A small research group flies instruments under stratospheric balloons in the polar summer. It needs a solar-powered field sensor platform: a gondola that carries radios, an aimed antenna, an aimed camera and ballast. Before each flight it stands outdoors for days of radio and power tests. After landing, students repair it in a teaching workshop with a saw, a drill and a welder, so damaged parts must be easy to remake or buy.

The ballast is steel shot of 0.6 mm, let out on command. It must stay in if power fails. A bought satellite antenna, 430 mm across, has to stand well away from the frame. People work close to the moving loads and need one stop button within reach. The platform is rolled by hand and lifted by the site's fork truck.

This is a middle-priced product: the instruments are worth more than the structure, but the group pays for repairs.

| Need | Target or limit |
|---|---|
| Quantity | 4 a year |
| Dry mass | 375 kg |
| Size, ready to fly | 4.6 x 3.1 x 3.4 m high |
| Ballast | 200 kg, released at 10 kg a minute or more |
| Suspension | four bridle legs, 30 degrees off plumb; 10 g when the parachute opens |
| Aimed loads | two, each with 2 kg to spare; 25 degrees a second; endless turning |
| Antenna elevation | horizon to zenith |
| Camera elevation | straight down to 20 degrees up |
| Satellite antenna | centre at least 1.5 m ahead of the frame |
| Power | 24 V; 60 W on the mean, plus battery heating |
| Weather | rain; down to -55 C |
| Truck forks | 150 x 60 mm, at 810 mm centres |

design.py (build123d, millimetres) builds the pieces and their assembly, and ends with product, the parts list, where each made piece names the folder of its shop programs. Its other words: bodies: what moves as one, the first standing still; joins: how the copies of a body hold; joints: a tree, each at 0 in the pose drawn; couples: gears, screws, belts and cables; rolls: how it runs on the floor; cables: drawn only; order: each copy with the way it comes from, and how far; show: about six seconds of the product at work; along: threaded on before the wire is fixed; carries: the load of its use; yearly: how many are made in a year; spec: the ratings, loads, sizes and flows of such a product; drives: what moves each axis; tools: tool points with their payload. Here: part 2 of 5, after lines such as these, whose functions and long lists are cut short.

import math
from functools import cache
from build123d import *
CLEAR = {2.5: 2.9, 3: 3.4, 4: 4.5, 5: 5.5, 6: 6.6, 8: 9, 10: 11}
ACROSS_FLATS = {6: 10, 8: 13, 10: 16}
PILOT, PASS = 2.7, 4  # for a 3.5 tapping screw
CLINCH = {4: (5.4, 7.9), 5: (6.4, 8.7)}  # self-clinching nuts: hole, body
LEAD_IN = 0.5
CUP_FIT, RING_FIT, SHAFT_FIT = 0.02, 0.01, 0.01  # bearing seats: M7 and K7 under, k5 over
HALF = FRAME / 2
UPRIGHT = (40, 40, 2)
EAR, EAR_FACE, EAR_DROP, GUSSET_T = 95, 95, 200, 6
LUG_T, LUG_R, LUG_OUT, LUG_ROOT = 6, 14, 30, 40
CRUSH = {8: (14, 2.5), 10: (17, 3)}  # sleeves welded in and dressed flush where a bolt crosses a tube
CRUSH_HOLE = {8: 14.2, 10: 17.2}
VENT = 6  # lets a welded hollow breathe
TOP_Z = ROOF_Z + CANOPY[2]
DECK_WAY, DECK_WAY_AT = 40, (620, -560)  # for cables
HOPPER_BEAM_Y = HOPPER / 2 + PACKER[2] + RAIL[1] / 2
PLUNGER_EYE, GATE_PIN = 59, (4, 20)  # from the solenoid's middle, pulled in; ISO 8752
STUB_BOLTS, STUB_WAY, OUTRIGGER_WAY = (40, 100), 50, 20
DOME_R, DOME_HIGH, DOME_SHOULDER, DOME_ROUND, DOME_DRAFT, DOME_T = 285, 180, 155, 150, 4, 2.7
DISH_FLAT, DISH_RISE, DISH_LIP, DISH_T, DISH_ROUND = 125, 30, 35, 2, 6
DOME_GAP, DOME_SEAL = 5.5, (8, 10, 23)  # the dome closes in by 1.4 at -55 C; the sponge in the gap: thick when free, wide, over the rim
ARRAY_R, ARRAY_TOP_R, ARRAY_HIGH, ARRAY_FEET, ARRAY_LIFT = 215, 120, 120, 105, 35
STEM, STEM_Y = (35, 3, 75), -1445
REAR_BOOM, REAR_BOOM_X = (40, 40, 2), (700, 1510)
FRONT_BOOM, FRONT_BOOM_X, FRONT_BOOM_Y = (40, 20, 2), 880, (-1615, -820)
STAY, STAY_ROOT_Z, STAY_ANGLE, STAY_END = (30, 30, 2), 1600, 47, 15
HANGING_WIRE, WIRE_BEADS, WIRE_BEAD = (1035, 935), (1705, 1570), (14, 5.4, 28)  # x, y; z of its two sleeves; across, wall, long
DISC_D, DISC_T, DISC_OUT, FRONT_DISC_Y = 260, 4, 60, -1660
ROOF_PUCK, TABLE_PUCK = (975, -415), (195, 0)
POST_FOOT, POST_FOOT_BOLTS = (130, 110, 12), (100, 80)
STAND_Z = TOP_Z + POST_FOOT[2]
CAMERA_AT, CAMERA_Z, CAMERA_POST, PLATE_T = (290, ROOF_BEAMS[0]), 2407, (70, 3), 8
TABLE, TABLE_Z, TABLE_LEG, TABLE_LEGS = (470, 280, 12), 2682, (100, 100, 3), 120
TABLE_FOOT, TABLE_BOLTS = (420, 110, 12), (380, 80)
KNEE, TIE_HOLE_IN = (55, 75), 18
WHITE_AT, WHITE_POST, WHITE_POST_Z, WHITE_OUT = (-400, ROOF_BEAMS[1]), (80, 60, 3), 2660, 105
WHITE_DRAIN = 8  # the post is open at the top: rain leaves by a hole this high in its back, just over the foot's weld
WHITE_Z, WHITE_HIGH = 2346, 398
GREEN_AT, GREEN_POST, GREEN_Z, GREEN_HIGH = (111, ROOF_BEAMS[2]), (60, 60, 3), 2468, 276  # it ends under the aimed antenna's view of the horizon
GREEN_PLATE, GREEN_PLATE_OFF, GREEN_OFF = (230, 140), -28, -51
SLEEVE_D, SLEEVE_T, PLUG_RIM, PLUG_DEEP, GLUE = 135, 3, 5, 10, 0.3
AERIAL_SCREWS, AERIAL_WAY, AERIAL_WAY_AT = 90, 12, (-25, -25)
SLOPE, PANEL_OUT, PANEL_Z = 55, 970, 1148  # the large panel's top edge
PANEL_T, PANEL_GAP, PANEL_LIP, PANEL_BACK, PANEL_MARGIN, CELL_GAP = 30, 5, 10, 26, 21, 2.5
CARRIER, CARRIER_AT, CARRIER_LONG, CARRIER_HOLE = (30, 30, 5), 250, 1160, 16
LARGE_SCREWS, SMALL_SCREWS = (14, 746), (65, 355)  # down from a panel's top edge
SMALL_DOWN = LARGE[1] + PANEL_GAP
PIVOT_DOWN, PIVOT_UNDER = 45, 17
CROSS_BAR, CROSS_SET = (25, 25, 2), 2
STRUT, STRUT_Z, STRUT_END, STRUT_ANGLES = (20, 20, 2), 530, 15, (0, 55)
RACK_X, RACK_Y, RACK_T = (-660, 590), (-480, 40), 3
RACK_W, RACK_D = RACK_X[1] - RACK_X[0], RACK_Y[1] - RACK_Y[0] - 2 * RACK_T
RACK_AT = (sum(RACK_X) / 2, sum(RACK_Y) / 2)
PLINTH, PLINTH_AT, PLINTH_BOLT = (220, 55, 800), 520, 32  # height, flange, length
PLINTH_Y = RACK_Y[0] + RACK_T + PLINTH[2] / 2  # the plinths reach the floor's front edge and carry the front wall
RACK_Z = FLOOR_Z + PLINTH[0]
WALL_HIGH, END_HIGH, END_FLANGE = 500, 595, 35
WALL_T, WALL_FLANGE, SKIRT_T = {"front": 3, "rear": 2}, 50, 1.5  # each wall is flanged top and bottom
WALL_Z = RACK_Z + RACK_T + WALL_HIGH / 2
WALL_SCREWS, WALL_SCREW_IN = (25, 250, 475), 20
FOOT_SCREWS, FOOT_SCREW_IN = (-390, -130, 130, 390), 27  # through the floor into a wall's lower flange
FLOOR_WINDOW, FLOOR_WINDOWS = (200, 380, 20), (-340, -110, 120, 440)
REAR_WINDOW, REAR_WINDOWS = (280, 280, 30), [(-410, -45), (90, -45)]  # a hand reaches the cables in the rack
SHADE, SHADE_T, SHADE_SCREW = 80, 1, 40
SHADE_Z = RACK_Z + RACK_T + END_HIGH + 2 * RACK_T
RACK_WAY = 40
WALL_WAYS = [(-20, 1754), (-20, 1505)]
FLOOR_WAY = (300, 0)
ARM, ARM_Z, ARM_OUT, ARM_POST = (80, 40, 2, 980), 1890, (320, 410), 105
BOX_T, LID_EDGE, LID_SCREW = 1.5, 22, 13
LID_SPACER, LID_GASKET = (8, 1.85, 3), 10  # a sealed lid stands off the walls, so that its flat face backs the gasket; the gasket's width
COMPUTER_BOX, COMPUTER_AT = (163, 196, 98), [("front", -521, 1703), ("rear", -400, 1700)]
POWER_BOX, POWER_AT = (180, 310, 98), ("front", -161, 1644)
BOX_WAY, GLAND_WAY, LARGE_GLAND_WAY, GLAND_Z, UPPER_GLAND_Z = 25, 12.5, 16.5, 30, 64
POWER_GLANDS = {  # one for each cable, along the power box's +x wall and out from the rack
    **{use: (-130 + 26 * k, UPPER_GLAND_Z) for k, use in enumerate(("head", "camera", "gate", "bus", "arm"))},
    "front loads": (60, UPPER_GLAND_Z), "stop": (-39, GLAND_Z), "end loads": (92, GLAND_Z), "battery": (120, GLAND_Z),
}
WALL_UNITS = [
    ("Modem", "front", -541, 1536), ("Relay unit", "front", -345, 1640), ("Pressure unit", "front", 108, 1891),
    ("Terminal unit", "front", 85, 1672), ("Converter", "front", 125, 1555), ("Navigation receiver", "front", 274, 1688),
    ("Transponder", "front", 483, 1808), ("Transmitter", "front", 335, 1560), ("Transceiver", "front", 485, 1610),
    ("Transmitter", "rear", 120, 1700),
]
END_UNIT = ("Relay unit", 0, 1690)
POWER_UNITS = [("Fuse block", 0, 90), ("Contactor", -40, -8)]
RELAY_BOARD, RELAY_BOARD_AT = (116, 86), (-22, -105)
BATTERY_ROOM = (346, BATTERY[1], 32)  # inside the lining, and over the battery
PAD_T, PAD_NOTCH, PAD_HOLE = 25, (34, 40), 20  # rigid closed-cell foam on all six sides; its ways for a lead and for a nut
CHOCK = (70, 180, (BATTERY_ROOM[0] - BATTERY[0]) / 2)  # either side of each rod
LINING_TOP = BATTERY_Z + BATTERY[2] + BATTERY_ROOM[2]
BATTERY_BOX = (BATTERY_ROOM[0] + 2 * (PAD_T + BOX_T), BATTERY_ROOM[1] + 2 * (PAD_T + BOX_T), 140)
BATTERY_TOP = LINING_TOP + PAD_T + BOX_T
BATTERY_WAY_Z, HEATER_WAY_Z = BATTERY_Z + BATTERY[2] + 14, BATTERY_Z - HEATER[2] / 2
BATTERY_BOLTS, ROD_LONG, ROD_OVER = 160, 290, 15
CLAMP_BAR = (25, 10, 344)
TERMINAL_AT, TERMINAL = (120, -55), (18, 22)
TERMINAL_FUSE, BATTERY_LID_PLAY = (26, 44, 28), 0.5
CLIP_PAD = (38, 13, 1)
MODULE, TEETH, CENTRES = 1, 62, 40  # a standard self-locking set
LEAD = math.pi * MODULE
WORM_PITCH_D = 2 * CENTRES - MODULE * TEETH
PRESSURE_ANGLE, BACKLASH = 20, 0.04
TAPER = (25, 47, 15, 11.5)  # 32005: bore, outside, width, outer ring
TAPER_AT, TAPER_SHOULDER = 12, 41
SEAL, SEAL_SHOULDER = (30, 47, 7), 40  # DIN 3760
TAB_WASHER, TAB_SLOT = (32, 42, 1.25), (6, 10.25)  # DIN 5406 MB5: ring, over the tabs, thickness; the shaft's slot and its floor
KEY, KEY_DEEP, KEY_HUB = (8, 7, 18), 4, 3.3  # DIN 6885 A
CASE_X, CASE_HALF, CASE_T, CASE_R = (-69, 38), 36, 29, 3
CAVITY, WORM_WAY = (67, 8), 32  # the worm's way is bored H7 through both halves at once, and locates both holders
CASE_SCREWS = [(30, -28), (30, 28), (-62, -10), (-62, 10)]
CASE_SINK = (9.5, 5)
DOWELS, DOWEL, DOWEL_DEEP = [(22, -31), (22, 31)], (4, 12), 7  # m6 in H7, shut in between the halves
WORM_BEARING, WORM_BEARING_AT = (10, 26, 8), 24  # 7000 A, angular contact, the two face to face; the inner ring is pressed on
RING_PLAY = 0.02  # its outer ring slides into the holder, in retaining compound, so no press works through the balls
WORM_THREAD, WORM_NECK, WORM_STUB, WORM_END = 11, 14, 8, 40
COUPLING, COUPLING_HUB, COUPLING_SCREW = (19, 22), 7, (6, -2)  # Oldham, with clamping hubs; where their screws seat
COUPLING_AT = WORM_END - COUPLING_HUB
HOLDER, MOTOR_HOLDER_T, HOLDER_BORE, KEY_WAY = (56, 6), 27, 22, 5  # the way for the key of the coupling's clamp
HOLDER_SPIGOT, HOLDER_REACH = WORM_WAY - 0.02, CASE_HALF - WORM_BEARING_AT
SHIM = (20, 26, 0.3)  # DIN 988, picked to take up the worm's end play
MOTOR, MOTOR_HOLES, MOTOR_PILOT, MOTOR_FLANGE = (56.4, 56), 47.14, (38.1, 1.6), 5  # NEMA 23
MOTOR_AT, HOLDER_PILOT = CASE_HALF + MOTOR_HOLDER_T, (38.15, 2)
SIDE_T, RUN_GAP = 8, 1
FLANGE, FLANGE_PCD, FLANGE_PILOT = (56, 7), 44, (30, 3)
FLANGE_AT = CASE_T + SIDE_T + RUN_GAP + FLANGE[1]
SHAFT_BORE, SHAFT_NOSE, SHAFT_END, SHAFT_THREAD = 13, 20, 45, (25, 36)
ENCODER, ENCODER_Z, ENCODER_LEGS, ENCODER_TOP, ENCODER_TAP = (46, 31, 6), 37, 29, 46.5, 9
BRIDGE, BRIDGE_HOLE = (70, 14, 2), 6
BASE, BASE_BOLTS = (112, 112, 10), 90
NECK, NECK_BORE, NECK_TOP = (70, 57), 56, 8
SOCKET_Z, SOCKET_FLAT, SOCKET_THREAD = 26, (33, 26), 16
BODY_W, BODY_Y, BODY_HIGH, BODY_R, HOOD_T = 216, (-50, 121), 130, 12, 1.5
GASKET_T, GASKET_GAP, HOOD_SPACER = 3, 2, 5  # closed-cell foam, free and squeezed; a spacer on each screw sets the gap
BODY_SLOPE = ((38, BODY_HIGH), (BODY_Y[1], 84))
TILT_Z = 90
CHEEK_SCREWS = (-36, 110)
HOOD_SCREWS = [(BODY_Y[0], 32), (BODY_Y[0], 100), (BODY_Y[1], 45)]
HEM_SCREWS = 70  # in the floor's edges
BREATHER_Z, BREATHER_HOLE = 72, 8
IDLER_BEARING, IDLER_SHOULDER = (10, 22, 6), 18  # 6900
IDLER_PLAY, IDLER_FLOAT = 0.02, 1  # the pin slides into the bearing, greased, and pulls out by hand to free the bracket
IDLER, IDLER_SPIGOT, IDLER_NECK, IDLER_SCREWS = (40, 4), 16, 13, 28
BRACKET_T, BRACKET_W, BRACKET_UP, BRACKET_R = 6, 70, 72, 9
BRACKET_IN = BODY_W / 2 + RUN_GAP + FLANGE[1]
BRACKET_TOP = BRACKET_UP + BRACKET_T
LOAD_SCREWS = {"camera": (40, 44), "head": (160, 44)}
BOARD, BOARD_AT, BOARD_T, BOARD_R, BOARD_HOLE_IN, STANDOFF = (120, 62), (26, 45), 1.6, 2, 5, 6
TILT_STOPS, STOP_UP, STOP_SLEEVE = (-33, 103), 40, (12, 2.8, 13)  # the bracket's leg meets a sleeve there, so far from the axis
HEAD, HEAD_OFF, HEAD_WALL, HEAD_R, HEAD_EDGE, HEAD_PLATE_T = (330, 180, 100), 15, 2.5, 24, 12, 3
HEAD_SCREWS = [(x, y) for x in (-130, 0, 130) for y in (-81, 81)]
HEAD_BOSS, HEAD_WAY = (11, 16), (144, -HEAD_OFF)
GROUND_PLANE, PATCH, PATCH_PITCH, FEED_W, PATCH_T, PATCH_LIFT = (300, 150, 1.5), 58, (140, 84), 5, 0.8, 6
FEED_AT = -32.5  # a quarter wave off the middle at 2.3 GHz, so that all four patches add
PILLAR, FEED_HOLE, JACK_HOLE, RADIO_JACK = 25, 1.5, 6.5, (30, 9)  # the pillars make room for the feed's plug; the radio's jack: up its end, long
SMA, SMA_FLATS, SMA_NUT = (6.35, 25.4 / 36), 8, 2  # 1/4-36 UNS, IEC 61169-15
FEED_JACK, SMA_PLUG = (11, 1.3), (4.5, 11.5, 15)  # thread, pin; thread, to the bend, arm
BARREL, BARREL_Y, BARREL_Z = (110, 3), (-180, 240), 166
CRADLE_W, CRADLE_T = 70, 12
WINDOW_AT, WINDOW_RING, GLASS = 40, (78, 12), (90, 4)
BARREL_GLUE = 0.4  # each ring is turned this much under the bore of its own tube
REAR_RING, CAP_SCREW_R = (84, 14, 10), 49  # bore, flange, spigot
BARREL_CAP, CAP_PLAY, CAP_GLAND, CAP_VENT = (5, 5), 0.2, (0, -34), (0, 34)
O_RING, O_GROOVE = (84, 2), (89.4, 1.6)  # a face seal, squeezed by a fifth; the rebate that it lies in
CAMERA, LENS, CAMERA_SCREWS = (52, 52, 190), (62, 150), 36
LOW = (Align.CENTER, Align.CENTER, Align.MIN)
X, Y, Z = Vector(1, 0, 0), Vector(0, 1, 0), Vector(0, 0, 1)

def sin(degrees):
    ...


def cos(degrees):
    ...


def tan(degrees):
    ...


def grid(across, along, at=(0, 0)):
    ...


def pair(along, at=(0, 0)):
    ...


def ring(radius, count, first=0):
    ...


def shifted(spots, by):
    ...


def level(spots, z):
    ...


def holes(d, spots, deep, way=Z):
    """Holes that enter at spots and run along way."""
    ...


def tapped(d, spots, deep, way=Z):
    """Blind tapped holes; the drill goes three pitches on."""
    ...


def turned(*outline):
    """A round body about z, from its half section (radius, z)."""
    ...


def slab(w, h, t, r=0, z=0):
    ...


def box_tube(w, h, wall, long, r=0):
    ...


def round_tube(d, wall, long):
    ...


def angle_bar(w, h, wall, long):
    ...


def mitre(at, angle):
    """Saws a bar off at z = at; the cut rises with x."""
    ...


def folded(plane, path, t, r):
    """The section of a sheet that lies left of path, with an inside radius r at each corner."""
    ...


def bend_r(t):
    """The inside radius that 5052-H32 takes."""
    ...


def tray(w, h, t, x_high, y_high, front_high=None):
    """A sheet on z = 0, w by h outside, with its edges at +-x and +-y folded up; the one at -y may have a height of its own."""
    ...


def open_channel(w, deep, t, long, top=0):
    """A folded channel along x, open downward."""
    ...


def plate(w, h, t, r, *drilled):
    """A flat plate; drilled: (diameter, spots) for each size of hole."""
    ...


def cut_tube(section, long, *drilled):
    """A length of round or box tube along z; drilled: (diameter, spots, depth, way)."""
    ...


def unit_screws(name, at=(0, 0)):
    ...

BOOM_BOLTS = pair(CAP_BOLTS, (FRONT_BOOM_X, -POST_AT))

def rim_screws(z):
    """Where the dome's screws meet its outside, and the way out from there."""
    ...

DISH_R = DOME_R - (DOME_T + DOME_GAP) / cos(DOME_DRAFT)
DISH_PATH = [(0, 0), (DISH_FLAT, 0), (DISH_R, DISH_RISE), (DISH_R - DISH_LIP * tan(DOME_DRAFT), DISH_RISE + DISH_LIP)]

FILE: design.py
@cache
def make_dish():
    """Spun; its lip stands clear inside the dome's rim."""
    with BuildPart() as part:
        revolve(folded(Plane.XZ, DISH_PATH, DISH_T, DISH_ROUND), Axis.Z)
        holes(DECK_WAY, [(0, 0)], DISH_T)
        holes(CLEAR[8], grid(*STUB_BOLTS), DISH_T)
        holes(CLEAR[6], ring(ARRAY_FEET, 3), DISH_T)
        for spot, out in rim_screws(DISH_RISE):
            holes(CLINCH[4][0], [spot], DOME_T + DOME_GAP + 2 * DISH_T, -out)
    return part.part


@cache
def make_stem():
    return cut_tube(STEM[:2], STEM[2])


# ---- Booms
@cache
def make_rear_boom():
    return cut_tube(REAR_BOOM, REAR_BOOM_X[1] - REAR_BOOM_X[0])


@cache
def make_front_boom():
    w, h, _ = FRONT_BOOM
    return cut_tube(FRONT_BOOM, FRONT_BOOM_Y[1] - FRONT_BOOM_Y[0], (CRUSH_HOLE[8], [(0, h / 2, FRONT_BOOM_Y[1] - y) for _, y in BOOM_BOLTS], h, -Y))


def strut(section, end, long, angle):
    """A tube with an M8 eye across it at one end, and a mitre long further on."""
    with BuildPart() as part:
        box_tube(*section, end + long + section[0])
        mitre(end + long, angle)
        holes(CRUSH_HOLE[8], [(0, -section[1] / 2, end)], section[1], Y)
    return part.part


STAY_LONG = (TOP_Z - STAY_ROOT_Z) / sin(STAY_ANGLE)


@cache
def make_stay():
    return strut(STAY, STAY_END, STAY_LONG, 90 - STAY_ANGLE)


@cache
def make_stay_sleeve():
    return cut_tube(CRUSH[8], STAY[1])


@cache
def make_strut_sleeve():
    """Also for the front boom."""
    return cut_tube(CRUSH[8], STRUT[1])


@cache
def make_antenna_disc():
    with BuildPart() as part:
        Cylinder(DISC_D / 2, DISC_T, align=LOW)
        holes(CLEAR[5], [(0, 0)], DISC_T)
    return part.part


# ---- Roof posts and fixed antennas
@cache
def make_post_foot():
    return plate(*POST_FOOT, 8, (8, grid(*POST_FOOT_BOLTS)), (AERIAL_WAY, [(0, 0)]))


@cache
def make_camera_post():
    return cut_tube(CAMERA_POST, CAMERA_Z - PLATE_T - STAND_Z)


@cache
def make_camera_plate():
    return plate(*BASE[:2], PLATE_T, 8, (CLEAR[8], grid(BASE_BOLTS, BASE_BOLTS)))


@cache
def make_table_foot():
    return plate(*TABLE_FOOT, 8, (8, grid(*TABLE_BOLTS)), (AERIAL_WAY, [(-TABLE_LEGS, 0), (TABLE_LEGS, 0)]))


@cache
def make_table_leg():
    return cut_tube(TABLE_LEG, TABLE_Z - TABLE[2] - STAND_Z)


def tie_holes(size):
    """In a plate's corners, to tie leads and covers to."""
    return CLEAR[10], grid(size[0] - 2 * TIE_HOLE_IN, size[1] - 2 * TIE_HOLE_IN)


@cache
def make_table_top():
    return plate(*TABLE, 10, (CLEAR[8], grid(BASE_BOLTS, BASE_BOLTS)), (CLEAR[5], [TABLE_PUCK]), tie_holes(TABLE))


@cache
def make_knee():
    with BuildPart() as part:
        with BuildSketch():
            Polygon((0, 0), (0, -KNEE[1]), (GUSSET_T, -KNEE[1]), (KNEE[0], -GUSSET_T), (KNEE[0], 0), align=None)
        extrude(amount=GUSSET_T)
    return part.part


@cache
def make_white_post():
    return cut_tube(WHITE_POST, WHITE_POST_Z - STAND_Z, (VENT, [(0, WHITE_POST[1] / 2, WHITE_DRAIN)], WHITE_POST[2], -Y))


@cache
def make_antenna_shelf():
    """Carries the white antenna in front of its post; the origin is under the antenna."""
    reach = WHITE_OUT - WHITE_POST[1] / 2
    with BuildPart() as part:
        with BuildSketch():
            Circle(SLEEVE_D / 2)
            Rectangle(WHITE_POST[0], reach, align=(Align.CENTER, Align.MIN))
        extrude(amount=PLATE_T)
        holes(CLEAR[5], pair(AERIAL_SCREWS), PLATE_T)
        holes(AERIAL_WAY, [AERIAL_WAY_AT], PLATE_T)
    return part.part


@cache
def make_green_post():
    return cut_tube(GREEN_POST, GREEN_Z - PLATE_T - STAND_Z)


@cache
def make_green_plate():
    at = (GREEN_OFF - GREEN_PLATE_OFF, 0)
    return plate(*GREEN_PLATE, PLATE_T, 10, (CLEAR[5], pair(AERIAL_SCREWS, at)), (AERIAL_WAY, [(at[0] + AERIAL_WAY_AT[0], AERIAL_WAY_AT[1])]), tie_holes(GREEN_PLATE))


@cache
def make_white_sleeve():
    return cut_tube((SLEEVE_D, SLEEVE_T), WHITE_HIGH - 2 * PLUG_RIM)


@cache
def make_green_sleeve():
    return cut_tube((SLEEVE_D, SLEEVE_T), GREEN_HIGH - 2 * PLUG_RIM)


def plug_outline(d, bore, rim, deep, edge, play=GLUE):
    """A rim that lies on a tube's end, and a spigot that enters it."""
    r, spigot = d / 2, (bore - play) / 2
    return [(0, 0), (r - edge, 0), (r, edge), (r, rim), (spigot, rim), (spigot, rim + deep - 1), (spigot - 1, rim + deep), (0, rim + deep)]


SLEEVE_BASE = plug_outline(SLEEVE_D, SLEEVE_D - 2 * SLEEVE_T, PLUG_RIM, PLUG_DEEP, LEAD_IN)
SLEEVE_CAP = plug_outline(SLEEVE_D, SLEEVE_D - 2 * SLEEVE_T, PLUG_RIM, PLUG_DEEP, 2)


@cache
def make_sleeve_base():
    with BuildPart() as part:
        turned(*SLEEVE_BASE)
        holes(CLEAR[5], pair(AERIAL_SCREWS), PLUG_RIM + PLUG_DEEP)
        holes(AERIAL_WAY, [AERIAL_WAY_AT], PLUG_RIM + PLUG_DEEP)
    return part.part


@cache
def make_sleeve_cap():
    with BuildPart() as part:
        turned(*SLEEVE_CAP)
    return part.part


# ---- Panel carriers
PANEL_SCREWS = [*LARGE_SCREWS, *[SMALL_DOWN + down for down in SMALL_SCREWS]]


@cache
def make_right_panel_rail():
    """z runs up the slope; the panels lie on the leg along x."""
    with BuildPart() as part:
        angle_bar(*CARRIER, CARRIER_LONG)
        holes(CLEAR[6], [(CARRIER_HOLE, 0, CARRIER_LONG - down) for down in PANEL_SCREWS], CARRIER[2], Y)
        holes(CLEAR[8], [(0, PIVOT_UNDER, CARRIER_LONG - PIVOT_DOWN)], CARRIER[2], X)
    return part.part


@cache
def make_left_panel_rail():
    right = make_right_panel_rail()
    with BuildPart() as part:
        add(right)
        mirror(about=Plane(origin=(0, 0, 0), z_dir=X - Y), mode=Mode.REPLACE)
    return part.part


@cache
def make_cross_bar():
    return cut_tube(CROSS_BAR, 2 * CARRIER_AT, (VENT, [(-CROSS_BAR[0] / 2, 0, CARRIER_AT / 2)], CROSS_BAR[2], X))


# The struts' bolt, up the slope from the large panel's top edge and out from its glass
ROOT_UP = (PANEL_OUT - HALF - LUG_OUT) * cos(SLOPE) + (STRUT_Z - PANEL_Z) * sin(SLOPE)
ROOT_OUT = (HALF + LUG_OUT - PANEL_OUT) * sin(SLOPE) + (STRUT_Z - PANEL_Z) * cos(SLOPE)
STRUT_LONG = [(-PANEL_T - CROSS_SET - CROSS_BAR[1] - ROOT_OUT) / sin(SLOPE + angle) for angle in STRUT_ANGLES]
STRUT_MITRE = [90 - SLOPE - angle for angle in STRUT_ANGLES]


@cache
def make_level_strut():
    return strut(STRUT, STRUT_END, STRUT_LONG[0], STRUT_MITRE[0])


@cache
def make_rising_strut():
    return strut(STRUT, STRUT_END, STRUT_LONG[1], STRUT_MITRE[1])


# ---- Electronics stack
@cache
def make_plinth():
    """The right one. Its web is on z = 0; x runs up from the deck, and y to the front."""
    high, flange, long = PLINTH
    with BuildPart() as part:
        tray(high, long, RACK_T, flange, 0)
        holes(CLEAR[8], [(-high / 2, PLINTH_Y - y, PLINTH_BOLT) for y in (-HOPPER_BEAM_Y, HOPPER_BEAM_Y)], RACK_T, X)
    return part.part


@cache
def make_left_plinth():
    right = make_plinth()
    with BuildPart() as part:
        add(right)
        mirror(about=Plane.XZ, mode=Mode.REPLACE)
    return part.part


@cache
def make_skirt():
    return plate(2 * PLINTH_AT, PLINTH[0], SKIRT_T, 0)


@cache
def make_rack_floor():
    with BuildPart() as part:
        with BuildSketch():
            Rectangle(RACK_W, RACK_D)
            with Locations(*[(x, 0) for x in FLOOR_WINDOWS]):
                RectangleRounded(*FLOOR_WINDOW, mode=Mode.SUBTRACT)
        extrude(amount=RACK_T)
        holes(RACK_WAY, [FLOOR_WAY], RACK_T)
        holes(CLEAR[5], [spot for x in FOOT_SCREWS for spot in pair(RACK_D - 2 * FOOT_SCREW_IN, (x, 0))], RACK_T)
    return part.part


END_SCREWS = [RACK_Z + RACK_T + up for up in WALL_SCREWS] + [SHADE_Z - SHADE_SCREW]


@cache
def make_rack_end():
    """Its web is on z = 0; y runs up from the rack's floor."""
    foot = RACK_Z + RACK_T + END_HIGH / 2
    with BuildPart() as part:
        tray(RACK_D, END_HIGH, RACK_T, END_FLANGE, 0)
        holes(CLINCH[5][0], [(-RACK_D / 2, z - foot, WALL_SCREW_IN) for z in END_SCREWS], RACK_D, X)
        holes(CLINCH[5][0], unit_screws(END_UNIT[0], (END_UNIT[1], END_UNIT[2] - foot)), RACK_T)
        holes(RACK_WAY, [(0, ARM_Z - foot)], RACK_T)
    return part.part


def on_wall(wall, x, z):
    """A place on the front or rear wall, seen from outside, from the wall's middle."""
    return ((x - RACK_AT[0]) * (1 if wall == "front" else -1), z - WALL_Z)


def board_holes(board, at=(0, 0)):
    return grid(board[0] - 2 * BOARD_HOLE_IN, board[1] - 2 * BOARD_HOLE_IN, at)


POWER_SCREWS = [spot for name, x, y in POWER_UNITS for spot in unit_screws(name, (x, y))]
WALL_SPOTS = [(way * (RACK_W / 2 - WALL_SCREW_IN), up - WALL_HIGH / 2) for way in (-1, 1) for up in WALL_SCREWS]


FOOT_SPOTS = [(x, -WALL_HIGH / 2, -FOOT_SCREW_IN) for x in FOOT_SCREWS]


def wall_nuts(wall):
    """Where the cases on a wall are screwed to it."""
    spots = [spot for name, where, x, z in WALL_UNITS if where == wall for spot in unit_screws(name, on_wall(wall, x, z))]
    spots += [spot for at in COMPUTER_AT if at[0] == wall for spot in unit_screws("Computer", on_wall(*at))]
    return spots + (shifted(POWER_SCREWS, on_wall(*POWER_AT)) if wall == POWER_AT[0] else [])


def rack_wall(wall):
    """Its inner face is z = 0. The flanges lie between those of the rack's ends."""
    t = WALL_T[wall]
    with BuildPart() as part:
        open_channel(WALL_HIGH, WALL_FLANGE, t, RACK_W - 2 * (END_FLANGE + RACK_T), t)
        slab(RACK_W, WALL_HIGH - 2 * (t + bend_r(t)), t)
        holes(CLEAR[5], WALL_SPOTS, t)
        holes(CLINCH[5][0], wall_nuts(wall), t)
        holes(CLINCH[5][0], FOOT_SPOTS, t, Y)
        if wall == POWER_AT[0]:
            holes(RACK_WAY, [on_wall(wall, x, z) for x, z in WALL_WAYS], t)
            holes(3, shifted(board_holes(RELAY_BOARD, RELAY_BOARD_AT), on_wall(*POWER_AT)), t)
        else:
            with BuildSketch() as windows, Locations(*REAR_WINDOWS):
                RectangleRounded(*REAR_WINDOW)
            extrude(windows.sketch, t, mode=Mode.SUBTRACT)
    return part.part


@cache
def make_front_wall():
    return rack_wall("front")


@cache
def make_rear_wall():
    return rack_wall("rear")


@cache
def make_sun_shade():
    """Drawn as folded: its top is z = 0."""
    deep = RACK_D + 2 * SHADE_T
    with BuildPart() as part:
        tray(RACK_W + 4 * SHADE_T, deep, SHADE_T, SHADE, SHADE)
        holes(CLEAR[5], [(way * (RACK_W / 2 - WALL_SCREW_IN), -deep / 2, SHADE_SCREW) for way in (-1, 1)], deep, Y)
    return part.part


@cache
def make_rack_arm():
    return cut_tube(ARM[:3], ARM[3])


@cache
def make_arm_post():
    return cut_tube(UPRIGHT, ARM_POST)


def lid_screws(size):
    """On the +x and -x walls of a box."""
    return [(way * size[0] / 2, y, size[2] + BOX_T - LID_SCREW) for way in (-1, 1) for y in (-size[1] / 4, size[1] / 4)]


def box(size, x_high, y_high, front_high=None):
    """A folded box, open at the top, with the holes for its lid's nuts."""
    w, h, _ = size
    tray(w, h, BOX_T, x_high, y_high, front_high)
    holes(CLINCH[4][0], [spot for spot in lid_screws(size) if spot[0] < 0], w, X)


def breather_spot(size):
    return (-size[0] / 2, 0, UPPER_GLAND_Z)


def sealed_box(size, *ways):
    """The back and the two side walls; ways: (diameter, spots) of the glands in the +x wall."""
    box(size, size[2], 0)
    holes(BREATHER_HOLE, [breather_spot(size)], BOX_T, X)
    for d, spots in ways:
        holes(d, spots, BOX_T, -X)


def box_end(size):
    """Closes a sealed box above or below, and is welded in all along its seam."""
    w, _, deep = size
    with BuildPart() as part:
        with BuildSketch() as outline:
            Rectangle(w - 2 * BOX_T, deep - BOX_T, align=(Align.CENTER, Align.MIN))
            fillet(outline.vertices().group_by(Axis.Y)[0], bend_r(BOX_T))
        extrude(amount=BOX_T)
    return part.part


def lid(size):
    """Drawn as folded: its face is z = 0. Its four flanges shed the rain, and their corners drain outside the gasket."""
    w, h = [side + 2 * (LID_SPACER[2] + BOX_T) for side in size[:2]]
    with BuildPart() as part:
        tray(w, h, BOX_T, LID_EDGE, LID_EDGE)
        holes(CLEAR[4], [(-w / 2, y, LID_SCREW + GASKET_GAP) for x, y, _ in lid_screws(size) if x < 0], w, X)
    return part.part


def lid_gasket(size):
    """One closed frame, on which the box's rim presses."""
    w, h = [side + 2 * (LID_SPACER[2] - bend_r(BOX_T)) for side in size[:2]]
    with BuildPart() as part:
        with BuildSketch():
            RectangleRounded(w, h, 1)
            RectangleRounded(w - 2 * LID_GASKET, h - 2 * LID_GASKET, 3, mode=Mode.SUBTRACT)
        extrude(amount=GASKET_T)
    return part.part


COMPUTER_WAYS = [(COMPUTER_BOX[0] / 2, 0, GLAND_Z)]
POWER_WAYS = [(POWER_BOX[0] / 2, *spot) for use, spot in POWER_GLANDS.items() if use != "battery"]
SUPPLY_WAY = (POWER_BOX[0] / 2, *POWER_GLANDS["battery"])


@cache
def make_computer_box():
    with BuildPart() as part:
        sealed_box(COMPUTER_BOX, (GLAND_WAY, COMPUTER_WAYS))
        holes(CLEAR[5], unit_screws("Computer"), BOX_T)
    return part.part


@cache
def make_computer_end():
    return box_end(COMPUTER_BOX)


@cache
def make_computer_lid():
    return lid(COMPUTER_BOX)


@cache
def make_computer_gasket():
    return lid_gasket(COMPUTER_BOX)


@cache
def make_power_box():
    with BuildPart() as part:
        sealed_box(POWER_BOX, (GLAND_WAY, POWER_WAYS), (LARGE_GLAND_WAY, [SUPPLY_WAY]))
        holes(CLEAR[5], POWER_SCREWS, BOX_T)
        holes(CLEAR[3], board_holes(RELAY_BOARD, RELAY_BOARD_AT), BOX_T)
    return part.part


@cache
def make_power_end():
    return box_end(POWER_BOX)


@cache
def make_power_lid():
    return lid(POWER_BOX)


@cache
def make_power_gasket():
    return lid_gasket(POWER_BOX)


BATTERY_WAYS = [(way * TERMINAL_AT[0], -BATTERY_BOX[1] / 2, BATTERY_WAY_Z) for way in (-1, 1)]
HEATER_WAY = (0, BATTERY_BOX[1] / 2, HEATER_WAY_Z)
ROD_SPOTS = [(way * BATTERY_BOLTS, 0) for way in (-1, 1)]


@cache
def make_battery_box():
    """The tall front wall carries the leads, so that the lid lifts off without them."""
    with BuildPart() as part:
        box(BATTERY_BOX, BATTERY_BOX[2] - 2 * BOX_T, BATTERY_BOX[2], BATTERY_TOP - 4 * BOX_T)
        holes(CLEAR[8], ROD_SPOTS, BOX_T)
        holes(BOX_WAY, BATTERY_WAYS, BOX_T, Y)
        holes(BOX_WAY, [HEATER_WAY], BOX_T, -Y)
    return part.part


@cache
def make_battery_lid():
    """Drawn as folded: its face is z = 0. It reaches down over the box's three low walls."""
    w, h = BATTERY_BOX[0] + 2 * BOX_T, BATTERY_BOX[1] + 2 * (BOX_T + BATTERY_LID_PLAY)
    skirt = BATTERY_TOP - BATTERY_BOX[2] + LID_EDGE
    with BuildPart() as part:
        tray(w, h, BOX_T, skirt, skirt, LID_EDGE)
        holes(CLEAR[4], [(-w / 2, y, BATTERY_TOP - z) for x, y, z in lid_screws(BATTERY_BOX) if x < 0], w, X)
    return part.part


@cache
def make_clamp_bar():
    w, t, long = CLAMP_BAR
    with BuildPart() as part:
        slab(w, t, long)
        holes(CLEAR[8], [(0, t / 2, long / 2 + way * BATTERY_BOLTS) for way in (-1, 1)], t, -Y)
    return part.part


PAD_HIGH = LINING_TOP - 2 * BOX_T


def long_pad(notches):
    """Lines the front or the rear of a battery box; notches: the middles of the leads' ways."""
    with BuildPart() as part:
        slab(BATTERY_ROOM[0] + 2 * PAD_T, PAD_HIGH, PAD_T)
        with Locations(*notches):
            Box(PAD_NOTCH[0], 2 * PAD_NOTCH[1], PAD_T, align=LOW, mode=Mode.SUBTRACT)
    return part.part


@cache
def make_front_pad():
    return long_pad([(x, PAD_HIGH / 2) for x, _, _ in BATTERY_WAYS])


@cache
def make_side_pad():
    return long_pad([(HEATER_WAY[0], -PAD_HIGH / 2)])


@cache
def make_end_pad():
    return plate(BATTERY_ROOM[1], PAD_HIGH, PAD_T, 0)


@cache
def make_chock():
    return plate(*CHOCK, 0)


@cache
def make_floor_pad():
    return plate(*BATTERY_ROOM[:2], PAD_T, 0, (PAD_HOLE, ROD_SPOTS))

@cache
def make_lid_pad():
    return plate(BATTERY_BOX[0] - 4 * BOX_T, BATTERY_BOX[1] - 4 * BOX_T, PAD_T, 0)


def bare_board(size):
    return plate(*size, BOARD_T, BOARD_R, (3.2, board_holes(size)))


@cache
def make_relay_board():
    return bare_board(RELAY_BOARD)


@cache
def make_controller_board():
    return bare_board(BOARD)


# ---- Worm gearbox
MOTOR_SPOTS = grid(MOTOR_HOLES, MOTOR_HOLES)
FLANGE_SPOTS = ring(FLANGE_PCD / 2, 4, 45)
ENCODER_SPOTS = pair(2 * ENCODER_LEGS)
HOLDER_SEAT = WORM_BEARING[1] + RING_PLAY
COUPLING_SPOTS = [(*COUPLING_SCREW, z) for z in (COUPLING_HUB / 2, COUPLING[1] - COUPLING_HUB / 2)]


@cache
def make_gearbox_half():
    """Two alike meet at z = 0, in the plane of worm and wheel, and are packed with low-temperature grease."""
    with BuildPart() as part:
        with BuildSketch():
            with Locations((sum(CASE_X) / 2, 0)):
                RectangleRounded(CASE_X[1] - CASE_X[0], 2 * CASE_HALF, CASE_R)
        extrude(amount=CASE_T)
        holes(CAVITY[0], [(0, 0)], CAVITY[1])
        holes(TAPER_SHOULDER, [(0, 0)], CASE_T)
        holes(TAPER[1] - CUP_FIT, [(0, 0, TAPER_AT)], CASE_T)
        chamfer(part.faces().sort_by(Axis.Z)[-1].inner_wires()[0].edges(), LEAD_IN)
        holes(WORM_WAY, [(-CENTRES, -CASE_HALF)], 2 * CASE_HALF, Y)
        holes(CLEAR[5], CASE_SCREWS, CASE_T)
        holes(CASE_SINK[0], level(CASE_SCREWS, CASE_T), CASE_SINK[1], -Z)
        holes(DOWEL[0], DOWELS, DOWEL_DEEP)
        holes(DOWEL[0] - 0.2, DOWELS, DOWEL_DEEP + 2)
        tapped(3, level(ENCODER_SPOTS, CASE_T), ENCODER_TAP, -Z)
        for way in (-1, 1):
            tapped(4, [(x - CENTRES, way * CASE_HALF, z) for x, z in MOTOR_SPOTS if z > 0], 11.5, Y * -way)
    return part.part


def holder(t, through):
    """Its flange lies on the gearbox at z = 0; its spigot fits the worm's way, and holds a 7000 bearing by the back of its outer ring."""
    side = HOLDER[0]
    slab(side, side, t, CASE_R)
    turned((0, 0), (HOLDER_SPIGOT / 2, 0), (HOLDER_SPIGOT / 2, LEAD_IN - HOLDER_REACH), (HOLDER_SPIGOT / 2 - LEAD_IN, -HOLDER_REACH), (0, -HOLDER_REACH))
    with Locations((0, 0, -HOLDER_REACH)):
        Cone(HOLDER_SEAT / 2 + LEAD_IN, HOLDER_SEAT / 2, LEAD_IN, align=LOW, mode=Mode.SUBTRACT)
    holes(HOLDER_SEAT, [(0, 0, -HOLDER_REACH)], WORM_BEARING[2] + SHIM[2])
    holes(HOLDER_BORE, [(0, 0, -HOLDER_REACH)], HOLDER_REACH + t * through)
    holes(CLEAR[4], MOTOR_SPOTS, t)


@cache
def make_worm_holder():
    """Closes the worm's free end."""
    with BuildPart() as part:
        holder(HOLDER[1], False)
    return part.part


@cache
def make_motor_holder():
    """Houses the coupling, and pilots a NEMA 23 motor."""
    with BuildPart() as part:
        holder(MOTOR_HOLDER_T, True)
        holes(HOLDER_PILOT[0], [(0, 0, MOTOR_HOLDER_T)], HOLDER_PILOT[1], -Z)
        holes(KEY_WAY, [(COUPLING_SCREW[0], -HOLDER[0] / 2, COUPLING_AT + COUPLING_SPOTS[1][2] - CASE_HALF)], HOLDER[0] / 2, Y)
    return part.part


BEARING_BACK, SEAT_R = TAPER_AT + TAPER[2], (TAPER[0] + SHAFT_FIT) / 2
SHAFT_OUTLINE = [
    (FLANGE_PILOT[0] / 2 - LEAD_IN, -FLANGE_AT - FLANGE_PILOT[1]), (FLANGE_PILOT[0] / 2, -FLANGE_AT - FLANGE_PILOT[1] + LEAD_IN),
    (FLANGE_PILOT[0] / 2, -FLANGE_AT), (FLANGE[0] / 2 - LEAD_IN, -FLANGE_AT), (FLANGE[0] / 2, -FLANGE_AT + LEAD_IN),
    (FLANGE[0] / 2, FLANGE[1] - FLANGE_AT), (SEAL[0] / 2, FLANGE[1] - FLANGE_AT),
    (SEAL[0] / 2, -BEARING_BACK - 2), (SEAL[0] / 2 - 0.7, -BEARING_BACK), (SEAT_R, -BEARING_BACK),
    (SEAT_R, SHAFT_THREAD[0] - 1), (TAPER[0] / 2, SHAFT_THREAD[0]), (TAPER[0] / 2, SHAFT_THREAD[1] - 1), (TAPER[0] / 2 - 1, SHAFT_THREAD[1]), (SHAFT_NOSE / 2, SHAFT_THREAD[1]),
    (SHAFT_NOSE / 2, SHAFT_END - LEAD_IN), (SHAFT_NOSE / 2 - LEAD_IN, SHAFT_END),
]


@cache
def make_hollow_shaft():
    with BuildPart() as part:
        turned((SHAFT_BORE / 2, SHAFT_OUTLINE[0][1]), *SHAFT_OUTLINE, (SHAFT_BORE / 2, SHAFT_END))
        with BuildSketch(Plane.YZ.offset(TAPER[0] / 2 - KEY_DEEP)):  # DIN 6885 keyway
            SlotOverall(KEY[2], KEY[0], rotation=90)
        extrude(amount=2 * KEY_DEEP, mode=Mode.SUBTRACT)
        with BuildSketch(Plane.YZ.offset(TAB_SLOT[1])):  # for the tab of the MB5 washer
            SlotCenterPoint((0, SHAFT_END), (0, BEARING_BACK), TAB_SLOT[0])
        extrude(amount=KEY_DEEP, mode=Mode.SUBTRACT)
        holes(5, level(FLANGE_SPOTS, -FLANGE_AT), FLANGE[1])
    return part.part


WORM_TIP, WORM_ROOT = WORM_PITCH_D / 2 + MODULE, WORM_PITCH_D / 2 - 1.25 * MODULE
WORM_BACK = WORM_BEARING_AT + WORM_BEARING[2]
JOURNAL_R = (WORM_BEARING[0] + SHAFT_FIT) / 2
WORM_OUTLINE = [
    (JOURNAL_R - LEAD_IN, -WORM_BACK), (JOURNAL_R, LEAD_IN - WORM_BACK), (JOURNAL_R, -WORM_BEARING_AT),
    (WORM_NECK / 2, -WORM_BEARING_AT), (WORM_NECK / 2, -WORM_THREAD - 3), (WORM_TIP, -WORM_THREAD), (WORM_TIP, WORM_THREAD),
    (WORM_NECK / 2, WORM_THREAD + 3), (WORM_NECK / 2, WORM_BEARING_AT), (JOURNAL_R, WORM_BEARING_AT),
    (JOURNAL_R, WORM_BACK - LEAD_IN), (JOURNAL_R - LEAD_IN, WORM_BACK), (WORM_STUB / 2, WORM_BACK),
    (WORM_STUB / 2, WORM_END - LEAD_IN), (WORM_STUB / 2 - LEAD_IN, WORM_END),
]


def worm_gap(radius):
    """Half the width of the worm's groove."""
    return LEAD / 4 + BACKLASH / 2 + (radius - WORM_PITCH_D / 2) * tan(PRESSURE_ANGLE)


@cache
def make_worm():
    """Single start, right hand, in one piece with its shaft. The coupling is clamped on the stub at +z."""
    # The hardened flanks are polished and not ground
    over = WORM_TIP + 0.2
    with BuildPart() as groove:
        with BuildLine():
            Helix(LEAD, LEAD, WORM_PITCH_D / 2)
        with BuildSketch(Plane.XZ):
            Polygon((WORM_ROOT, -worm_gap(WORM_ROOT)), (over, -worm_gap(over)), (over, worm_gap(over)), (WORM_ROOT, worm_gap(WORM_ROOT)), align=None)
        sweep(is_frenet=True)
    with BuildPart() as part:
        turned((0, -WORM_BACK), *WORM_OUTLINE, (0, WORM_END))
        for turn in range(-5, 5):
            with Locations((0, 0, turn * LEAD)):
                add(groove.part, mode=Mode.SUBTRACT)
    return part.part


@cache
def make_bridge():
    """Turns the slip ring's rotor on a pan axis, and guides the cable on a tilt axis."""
    long, wide, t = BRIDGE
    return plate(wide, long, t, 4, (BRIDGE_HOLE, [(0, 0)]), (CLEAR[3], ENCODER_SPOTS))


# ---- Pan-tilt mount
@cache
def make_mount_base():
    return plate(*BASE, 8, (NECK_BORE, [(0, 0)]), (8, grid(BASE_BOLTS, BASE_BOLTS)))


NECK_PILOT, NECK_EDGE = FLANGE_PILOT[0] + 0.05, 2


@cache
def make_neck():
    """The connector pedestal; the pan shaft stands on it."""
    r, high = NECK[0] / 2, NECK[1]
    with BuildPart() as part:
        turned((NECK_BORE / 2, 0), (r, 0), (r, high - NECK_EDGE), (r - NECK_EDGE, high), (NECK_PILOT / 2 + LEAD_IN, high), (NECK_PILOT / 2, high - LEAD_IN),
               (NECK_PILOT / 2, high - NECK_TOP), (NECK_BORE / 2, high - NECK_TOP))
        holes(CLEAR[5], level(FLANGE_SPOTS, high), NECK_TOP, -Z)
        with Locations((SOCKET_FLAT[0], 0, SOCKET_Z)):
            Box(r, 2 * r, SOCKET_FLAT[1], align=(Align.MIN, Align.CENTER, Align.CENTER), mode=Mode.SUBTRACT)
        holes(SOCKET_THREAD, [(0, 0, SOCKET_Z)], r, X)  # M16 x 1.5, for an M12 panel socket
    return part.part


CHEEK_X = [way * (BODY_W - SIDE_T) / 2 for way in (-1, 1)]
CHEEK_SPOTS = [(x, y) for x in CHEEK_X for y in CHEEK_SCREWS]
HEM_X = (-HEM_SCREWS / 2, HEM_SCREWS / 2)
HEM_SPOTS = [(x, y, SIDE_T / 2) for x in HEM_X for y in BODY_Y]
HOOD_SPOTS = [(x, y, z) for x in CHEEK_X for y, z in HOOD_SCREWS] + HEM_SPOTS
STOP_OFF = (BRACKET_W + STOP_SLEEVE[0]) / 2
STOP_SPOTS = [(-STOP_UP * sin(at) - way * STOP_OFF * cos(at), TILT_Z + STOP_UP * cos(at) - way * STOP_OFF * sin(at)) for at, way in zip(TILT_STOPS, (-1, 1))]


@cache
def make_mount_floor():
    with BuildPart() as part:
        with Locations((0, sum(BODY_Y) / 2)):
            Box(BODY_W, BODY_Y[1] - BODY_Y[0], SIDE_T, align=LOW)
        holes(SEAL_SHOULDER, [(0, 0)], SIDE_T)
        holes(SEAL[1], [(0, 0, SIDE_T)], SEAL[2], -Z)
        chamfer(part.faces().sort_by(Axis.Z)[-1].inner_wires()[0].edges(), LEAD_IN)
        holes(5, CASE_SCREWS, SIDE_T)
        holes(CLEAR[4], CHEEK_SPOTS, SIDE_T)
        for spot in HEM_SPOTS:
            tapped(3, [spot], 8, Y if spot[1] < 0 else -Y)
    return part.part


def cheek():
    """x and y here are the mount's y and z."""
    with BuildSketch() as outline:
        Polygon((BODY_Y[0], SIDE_T), (BODY_Y[1], SIDE_T), *BODY_SLOPE[::-1], (BODY_Y[0], BODY_HIGH), align=None)
        fillet(outline.vertices().filter_by(lambda corner: corner.Y > SIDE_T + 1), BODY_R)
    extrude(outline.sketch, SIDE_T)
    tapped(4, [(y, SIDE_T, SIDE_T / 2) for y in CHEEK_SCREWS], 10, Y)
    for y, z in HOOD_SCREWS:
        tapped(3, [(y, z, SIDE_T / 2)], 8, X if y < 0 else -X)


@cache
def make_drive_cheek():
    with BuildPart() as part:
        cheek()
        holes(SEAL_SHOULDER, [(0, TILT_Z)], SIDE_T)
        holes(SEAL[1], [(0, TILT_Z)], SEAL[2])
        chamfer(part.faces().sort_by(Axis.Z)[0].inner_wires()[0].edges(), LEAD_IN)
        holes(5, [(y, TILT_Z + x) for x, y in CASE_SCREWS], SIDE_T)
        holes(6, STOP_SPOTS, SIDE_T)
    return part.part


@cache
def make_idler_cheek():
    with BuildPart() as part:
        cheek()
        holes(IDLER_BEARING[1] - RING_FIT, [(0, TILT_Z)], IDLER_BEARING[2])
        chamfer(part.faces().sort_by(Axis.Z)[0].inner_wires()[0].edges(), LEAD_IN)
        holes(IDLER_SHOULDER, [(0, TILT_Z)], SIDE_T)
        holes(3, board_holes(BOARD, BOARD_AT), SIDE_T)
    return part.part


def band(gap, t, wide, d, spots):
    """A sheet that lies gap outside the cheeks' edges, with holes of d over spots."""
    (front, rear), ((knee, top), (_, low)) = BODY_Y, BODY_SLOPE
    slope = math.degrees(math.atan2(top - low, rear - knee))
    path = [(front - gap, 0), (front - gap, top + gap), (knee + gap * tan(slope / 2), top + gap), (rear + gap, low + gap * tan(45 - slope / 2)), (rear + gap, 0)]
    extrude(folded(Plane.YZ, path, t, BODY_R + gap), wide / 2, both=True)
    for way in (-1, 1):
        holes(d, [spot for spot in spots if spot[1] * way > 0], gap + t, Y * way)


@cache
def make_hood():
    with BuildPart() as part:
        band(GASKET_GAP, HOOD_T, BODY_W, CLEAR[3], HOOD_SPOTS)
        holes(BREATHER_HOLE, [(0, BODY_Y[0], BREATHER_Z)], GASKET_GAP + HOOD_T, -Y)
    return part.part


@cache
def make_cheek_gasket():
    with BuildPart() as part:
        band(0, GASKET_T, SIDE_T, HOOD_SPACER, [(0, y, z) for y, z in HOOD_SCREWS])
    return part.part


@cache
def make_floor_gasket():
    return plate(BODY_W - 2 * SIDE_T, SIDE_T, GASKET_T, 0, (HOOD_SPACER, [(x, 0) for x in HEM_X]))


@cache
def make_bracket():
    """Its x is the tilt axis."""
    out, r = BRACKET_IN + BRACKET_T, BRACKET_W / 2
    with BuildPart() as part:
        extrude(folded(Plane.XZ, [(out, -r), (out, BRACKET_TOP), (-out, BRACKET_TOP), (-out, -r)], BRACKET_T, BRACKET_R), r, both=True)
        with BuildSketch(Plane.YZ):
            Rectangle(BRACKET_W, r, align=(Align.CENTER, Align.MAX))
            Circle(r, mode=Mode.SUBTRACT)
        extrude(amount=out, both=True, mode=Mode.SUBTRACT)
        holes(FLANGE_PILOT[0] + 0.3, [(BRACKET_IN, 0, 0)], BRACKET_T, X)
        holes(CLEAR[5], [(BRACKET_IN, y, z) for y, z in FLANGE_SPOTS], BRACKET_T, X)
        holes(IDLER_SPIGOT + 0.3, [(-BRACKET_IN, 0, 0)], BRACKET_T, -X)
        holes(4, [(-BRACKET_IN, y, 0) for _, y in pair(IDLER_SCREWS)], BRACKET_T, -X)
        for pattern in LOAD_SCREWS.values():
            holes(CLEAR[5], level(grid(*pattern), BRACKET_UP), BRACKET_T)
    return part.part


IDLER_REACH = BRACKET_IN + BRACKET_T - BODY_W / 2
IDLER_R, IDLER_TIP = (IDLER_BEARING[0] - IDLER_PLAY) / 2, IDLER_REACH + IDLER_BEARING[2] + IDLER_FLOAT
IDLER_OUTLINE = [
    (IDLER[0] / 2 - LEAD_IN, -IDLER[1]), (IDLER[0] / 2, LEAD_IN - IDLER[1]), (IDLER[0] / 2, 0), (IDLER_SPIGOT / 2, 0),
    (IDLER_SPIGOT / 2, BRACKET_T), (IDLER_NECK / 2, BRACKET_T + 1.5), (IDLER_NECK / 2, IDLER_REACH - IDLER_FLOAT), (IDLER_R, IDLER_REACH - IDLER_FLOAT),
    (IDLER_R, IDLER_TIP - LEAD_IN), (IDLER_R - LEAD_IN, IDLER_TIP),
]


@cache
def make_idler_pin():
    with BuildPart() as part:
        turned((0, -IDLER[1]), *IDLER_OUTLINE, (0, IDLER_OUTLINE[-1][1]))
        holes(CLEAR[4], pair(IDLER_SCREWS), IDLER[1], -Z)
    return part.part


# ---- Antenna head
@cache
def make_head_plate():
    return plate(*HEAD[:2], HEAD_PLATE_T, HEAD_R, (PASS, HEAD_SCREWS), (CLEAR[5], grid(*LOAD_SCREWS["head"], (0, -HEAD_OFF))), (GLAND_WAY, [HEAD_WAY]))


@cache
def make_head_cover():
    """Sintered nylon, open at z = 0. It sheds rain and drains at its rim; the radio under it has a sealed case."""
    w, h, deep = HEAD
    with BuildPart() as room:
        slab(w - 2 * HEAD_WALL, h - 2 * HEAD_WALL, deep - HEAD_WALL, HEAD_R - HEAD_WALL)
        fillet(room.edges().group_by(Axis.Z)[-1], HEAD_EDGE - HEAD_WALL)
    with BuildPart() as part:
        slab(w, h, deep, HEAD_R)
        fillet(part.edges().group_by(Axis.Z)[-1], HEAD_EDGE)
        add(room.part, mode=Mode.SUBTRACT)
        with BuildSketch():
            with Locations(*[(x, y + math.copysign(1, y)) for x, y in HEAD_SCREWS]):
                SlotOverall(HEAD_BOSS[0] + 2, HEAD_BOSS[0], rotation=90)
        extrude(amount=HEAD_BOSS[1])
        holes(PILOT, HEAD_SCREWS, HEAD_BOSS[1])
    return part.part


@cache
def make_ground_plane():
    return plate(*GROUND_PLANE, 8, (CLEAR[3], grid(*PATCH_PITCH)), (JACK_HOLE, [(FEED_AT, 0)]))


@cache
def make_patch_array():
    """Four air-spaced patches and their feed lines, cut from one sheet of brass. Each is screwed down at its dead middle; the jack's pin is soldered from above."""
    with BuildPart() as part:
        with BuildSketch():
            with Locations(*grid(*PATCH_PITCH)):
                Rectangle(PATCH, PATCH)
            with Locations(*pair(PATCH_PITCH[1])):
                Rectangle(PATCH_PITCH[0], FEED_W)
            with Locations((FEED_AT, 0)):
                Rectangle(FEED_W, PATCH_PITCH[1])
        extrude(amount=PATCH_T)
        holes(CLEAR[3], grid(*PATCH_PITCH), PATCH_T)
        holes(FEED_HOLE, [(FEED_AT, 0)], PATCH_T)
    return part.part


# ---- Camera
BARREL_LONG, BARREL_BORE = BARREL_Y[1] - BARREL_Y[0], BARREL[0] - 2 * BARREL[1]
CAP_SPOTS = ring(CAP_SCREW_R, 4, 45)


@cache
def make_barrel():
    return cut_tube(BARREL, BARREL_LONG - REAR_RING[1])


@cache
def make_cradle():
    high = BARREL_Z - BRACKET_TOP
    with BuildPart() as part:
        with BuildSketch():
            Rectangle(CRADLE_W, high - BARREL[0] / 2 + CRADLE_T, align=(Align.CENTER, Align.MIN))
            with Locations((0, high)):
                Circle(BARREL[0] / 2, mode=Mode.SUBTRACT)
        extrude(amount=CRADLE_T)
        tapped(5, [(way * LOAD_SCREWS["camera"][0] / 2, 0, CRADLE_T / 2) for way in (-1, 1)], 12, Y)
    return part.part


RING_R, RING_SEAT = (BARREL_BORE - BARREL_GLUE) / 2, (GLASS[0] + GLUE) / 2


@cache
def make_window_ring():
    bore, t = WINDOW_RING
    with BuildPart() as part:
        turned((bore / 2, 0), (RING_R - LEAD_IN, 0), (RING_R, LEAD_IN), (RING_R, t - LEAD_IN), (RING_R - LEAD_IN, t), (RING_SEAT, t), (RING_SEAT, t - GLASS[1]), (bore / 2, t - GLASS[1]))
    return part.part


REAR_RING_LONG = sum(REAR_RING[1:])
REAR_RING_BORE = [(O_GROOVE[0] / 2, 0), (O_GROOVE[0] / 2, O_GROOVE[1]), (REAR_RING[0] / 2 + LEAD_IN, O_GROOVE[1]), (REAR_RING[0] / 2, O_GROOVE[1] + LEAD_IN), (REAR_RING[0] / 2, REAR_RING_LONG)]
REAR_RING_OUTLINE = [(RING_R - 1, REAR_RING_LONG), (RING_R, REAR_RING_LONG - 1), (RING_R, REAR_RING[1]), (BARREL[0] / 2, REAR_RING[1]), (BARREL[0] / 2, 0)]
BARREL_PLUG = plug_outline(BARREL[0], REAR_RING[0], *BARREL_CAP, 2, CAP_PLAY)


@cache
def make_rear_ring():
    """Bonded into the barrel; it gives the cap a turned face to seal on."""
    with BuildPart() as part:
        turned(*REAR_RING_BORE, *REAR_RING_OUTLINE)
        tapped(4, CAP_SPOTS, 9)
    return part.part


@cache
def make_barrel_cap():
    with BuildPart() as part:
        turned(*BARREL_PLUG)
        holes(CLEAR[4], CAP_SPOTS + grid(CAMERA_SCREWS, CAMERA_SCREWS), sum(BARREL_CAP))
        holes(12, [CAP_GLAND, CAP_VENT], sum(BARREL_CAP))  # M12 x 1.5, for a gland and a vent
    return part.part


# ---- Bought parts
def shank(d, long):
    lead = min(0.12 * d, 0.6)
    turned((0, 0), (d / 2, 0), (d / 2, lead - long), (d / 2 - lead, -long), (0, -long))


def hexagon(across, high, z=0, mode=Mode.ADD):
    with BuildSketch(Plane.XY.offset(z)) as outline:
        RegularPolygon(across / 2, 6, major_radius=False)
    extrude(outline.sketch, high, mode=mode)


@cache
def make_hex_bolt(d, long):
    with BuildPart() as part:
        hexagon(ACROSS_FLATS[d], {6: 4, 8: 5.3, 10: 6.4}[d])
        shank(d, long)
    return part.part


@cache
def make_cap_screw(d, long):
    with BuildPart() as part:
        Cylinder({2.5: 4.5, 3: 5.5, 4: 7, 5: 8.5, 6: 10}[d] / 2, d, align=LOW)
        hexagon({2.5: 2, 3: 2.5, 4: 3, 5: 4, 6: 5}[d], d / 2, d / 2, Mode.SUBTRACT)
        shank(d, long)
    return part.part


@cache
def make_button_screw(d, long):
    r, high = min(0.95 * d, 5.25), 0.55 * d
    with BuildPart() as part:
        turned((0, 0), (r, 0), (r, 0.15 * high), (0.9 * r, 0.4 * high), (0.4 * r, high), (0, high))
        hexagon(0.6 * d, high / 2, high / 2, Mode.SUBTRACT)
        shank(d, long)
    return part.part


@cache
def make_tapping_screw(d, long):
    r, high = 0.95 * d, 0.83 * d
    with BuildPart() as part:
        turned((0, high), (0.67 * r, high), (r, 0.58 * high), (r, 0), (d / 2, 0), (d / 2, 0.8 * d - long), (0.1 * d, -long), (0, -long))
        with Locations((0, 0, high), Pos(0, 0, high) * Rot(0, 0, 90)):
            Box(d, d / 5, high, mode=Mode.SUBTRACT)
    return part.part


@cache
def make_lock_nut(d):
    high, top = {6: (5.2, 7), 8: (6.8, 9.2), 10: (8.4, 11.4)}[d]
    with BuildPart() as part:
        hexagon(ACROSS_FLATS[d], high)
        turned((0, high), (0.47 * ACROSS_FLATS[d], high), (0.4 * ACROSS_FLATS[d], top), (0, top))
        holes(d, [(0, 0)], top)
    return part.part


@cache
def make_plain_nut(d):
    with BuildPart() as part:
        hexagon(ACROSS_FLATS[d], 0.85 * d)
        holes(d, [(0, 0)], d)
    return part.part


@cache
def make_rivet(d, hole, grip):
    """Drawn as set, under its head on z = 0. Body and mandrel are one solid"""
    r = d / 2
    with BuildPart() as part:
        turned((0, 0.1 * d), (0.6 * r, 0.1 * d), (0.6 * r, 0.4 * d), (1.4 * r, 0.33 * d), (2.1 * r, 0.15 * d), (2.1 * r, 0), (r, 0), (r, -grip),
               (0.55 * hole, -grip), (1.45 * r, -grip - 0.4 * d), (1.1 * r, -grip - d), (0.6 * r, -grip - 1.4 * d), (0, -grip - 1.4 * d))
    return part.part


@cache
def make_clinch_nut(d):
    hole, body = CLINCH[d]
    with BuildPart() as part:
        turned((d / 2, -0.9), (hole / 2, -0.9), (hole / 2, 0), (body / 2, 0), (body / 2, 2), (d / 2, 2))
    return part.part


@cache
def make_sealing_washer():
    return cut_tube((9, 2.35), 0.8)


@cache
def make_hood_spacer():
    return cut_tube((HOOD_SPACER, 0.9), GASKET_GAP)


@cache
def make_shim():
    outside = SHIM[1] - 0.1
    return cut_tube((outside, (outside - SHIM[0]) / 2), SHIM[2])


@cache
def make_o_ring():
    with BuildPart() as part:
        Torus(sum(O_RING) / 2, O_RING[1] / 2)
    return part.part


@cache
def make_spring_pin():
    r, long = GATE_PIN[0] / 2, GATE_PIN[1]
    with BuildPart() as part:
        turned((r - 0.8, 0), (r - 0.3, 0), (r, 0.7), (r, long - 0.7), (r - 0.3, long), (r - 0.8, long))
        with Locations((0, -r, 0)):
            Box(0.5, r, long, align=LOW, mode=Mode.SUBTRACT)
    return part.part


@cache
def make_cable_clip(d, high):
    """Bonded on z = 0; the cable runs along x."""
    with BuildPart() as part:
        with BuildSketch(Plane.YZ):
            Rectangle(d + 3, high, align=(Align.CENTER, Align.MIN))
            with Locations((0, high)):
                Circle(d / 2 + 1.5, mode=Mode.ADD)
                Circle(d / 2 + 0.2, mode=Mode.SUBTRACT)
            with Locations((0, -high)):
                Rectangle(2 * d, 2 * high, mode=Mode.SUBTRACT)
        extrude(amount=8, both=True)
        slab(*CLIP_PAD)
    return part.part


@cache
def make_spacer(d, wall, long):
    """Also a washer."""
    return cut_tube((d, wall), long)


@cache
def make_dome_seal():
    """Bonded round the dish's lip, with its ends butted; z = 0 is the dome's rim."""
    thick, wide, low = DOME_SEAL
    lip = lambda z, out: (DISH_R + out - z * tan(DOME_DRAFT), z)
    with BuildPart() as part:
        turned(lip(low, 0), lip(low, thick), lip(low + wide, thick), lip(low + wide, 0))
    return part.part


@cache
def make_sight_glass():
    """Body and pane are one solid"""
    with BuildPart() as part:
        shank(25, 12)
        hexagon(30, 7)
        holes(19, [(0, 0, -12), (0, 0, 4)], 12)
    return part.part


@cache
def make_wire_bead():
    with BuildPart() as part:
        round_tube(*WIRE_BEAD)
        fillet(part.edges().filter_by(lambda edge: edge.length > 2 * WIRE_BEAD[0] and edge.geom_type == GeomType.CIRCLE), 2)
    return part.part


@cache
def make_dowel():
    r, long = DOWEL[0] / 2, DOWEL[1]
    with BuildPart() as part:
        turned((0, 0), (r - 0.4, 0), (r, 0.4), (r, long - 0.4), (r - 0.4, long), (0, long))
    return part.part


@cache
def make_standoff(high):
    with BuildPart() as part:
        hexagon(5.5, high)
        shank(3, 6)
        holes(3, [(0, 0, high)], min(high - 1, 10), -Z)
    return part.part


@cache
def make_feed_jack():
    """Its flange lies on z = 0, and its insulator reaches up to the patches. Shell, insulator and pin are one solid"""
    thread, pin = FEED_JACK
    tip = PATCH_LIFT + PATCH_T + 1
    with BuildPart() as part:
        shank(SMA[0], thread)
        hexagon(SMA_FLATS, 1.6)
        turned((0, 0), (2, 0), (2, PATCH_LIFT), (pin / 2, PATCH_LIFT), (pin / 2, tip), (0, tip))
    return part.part
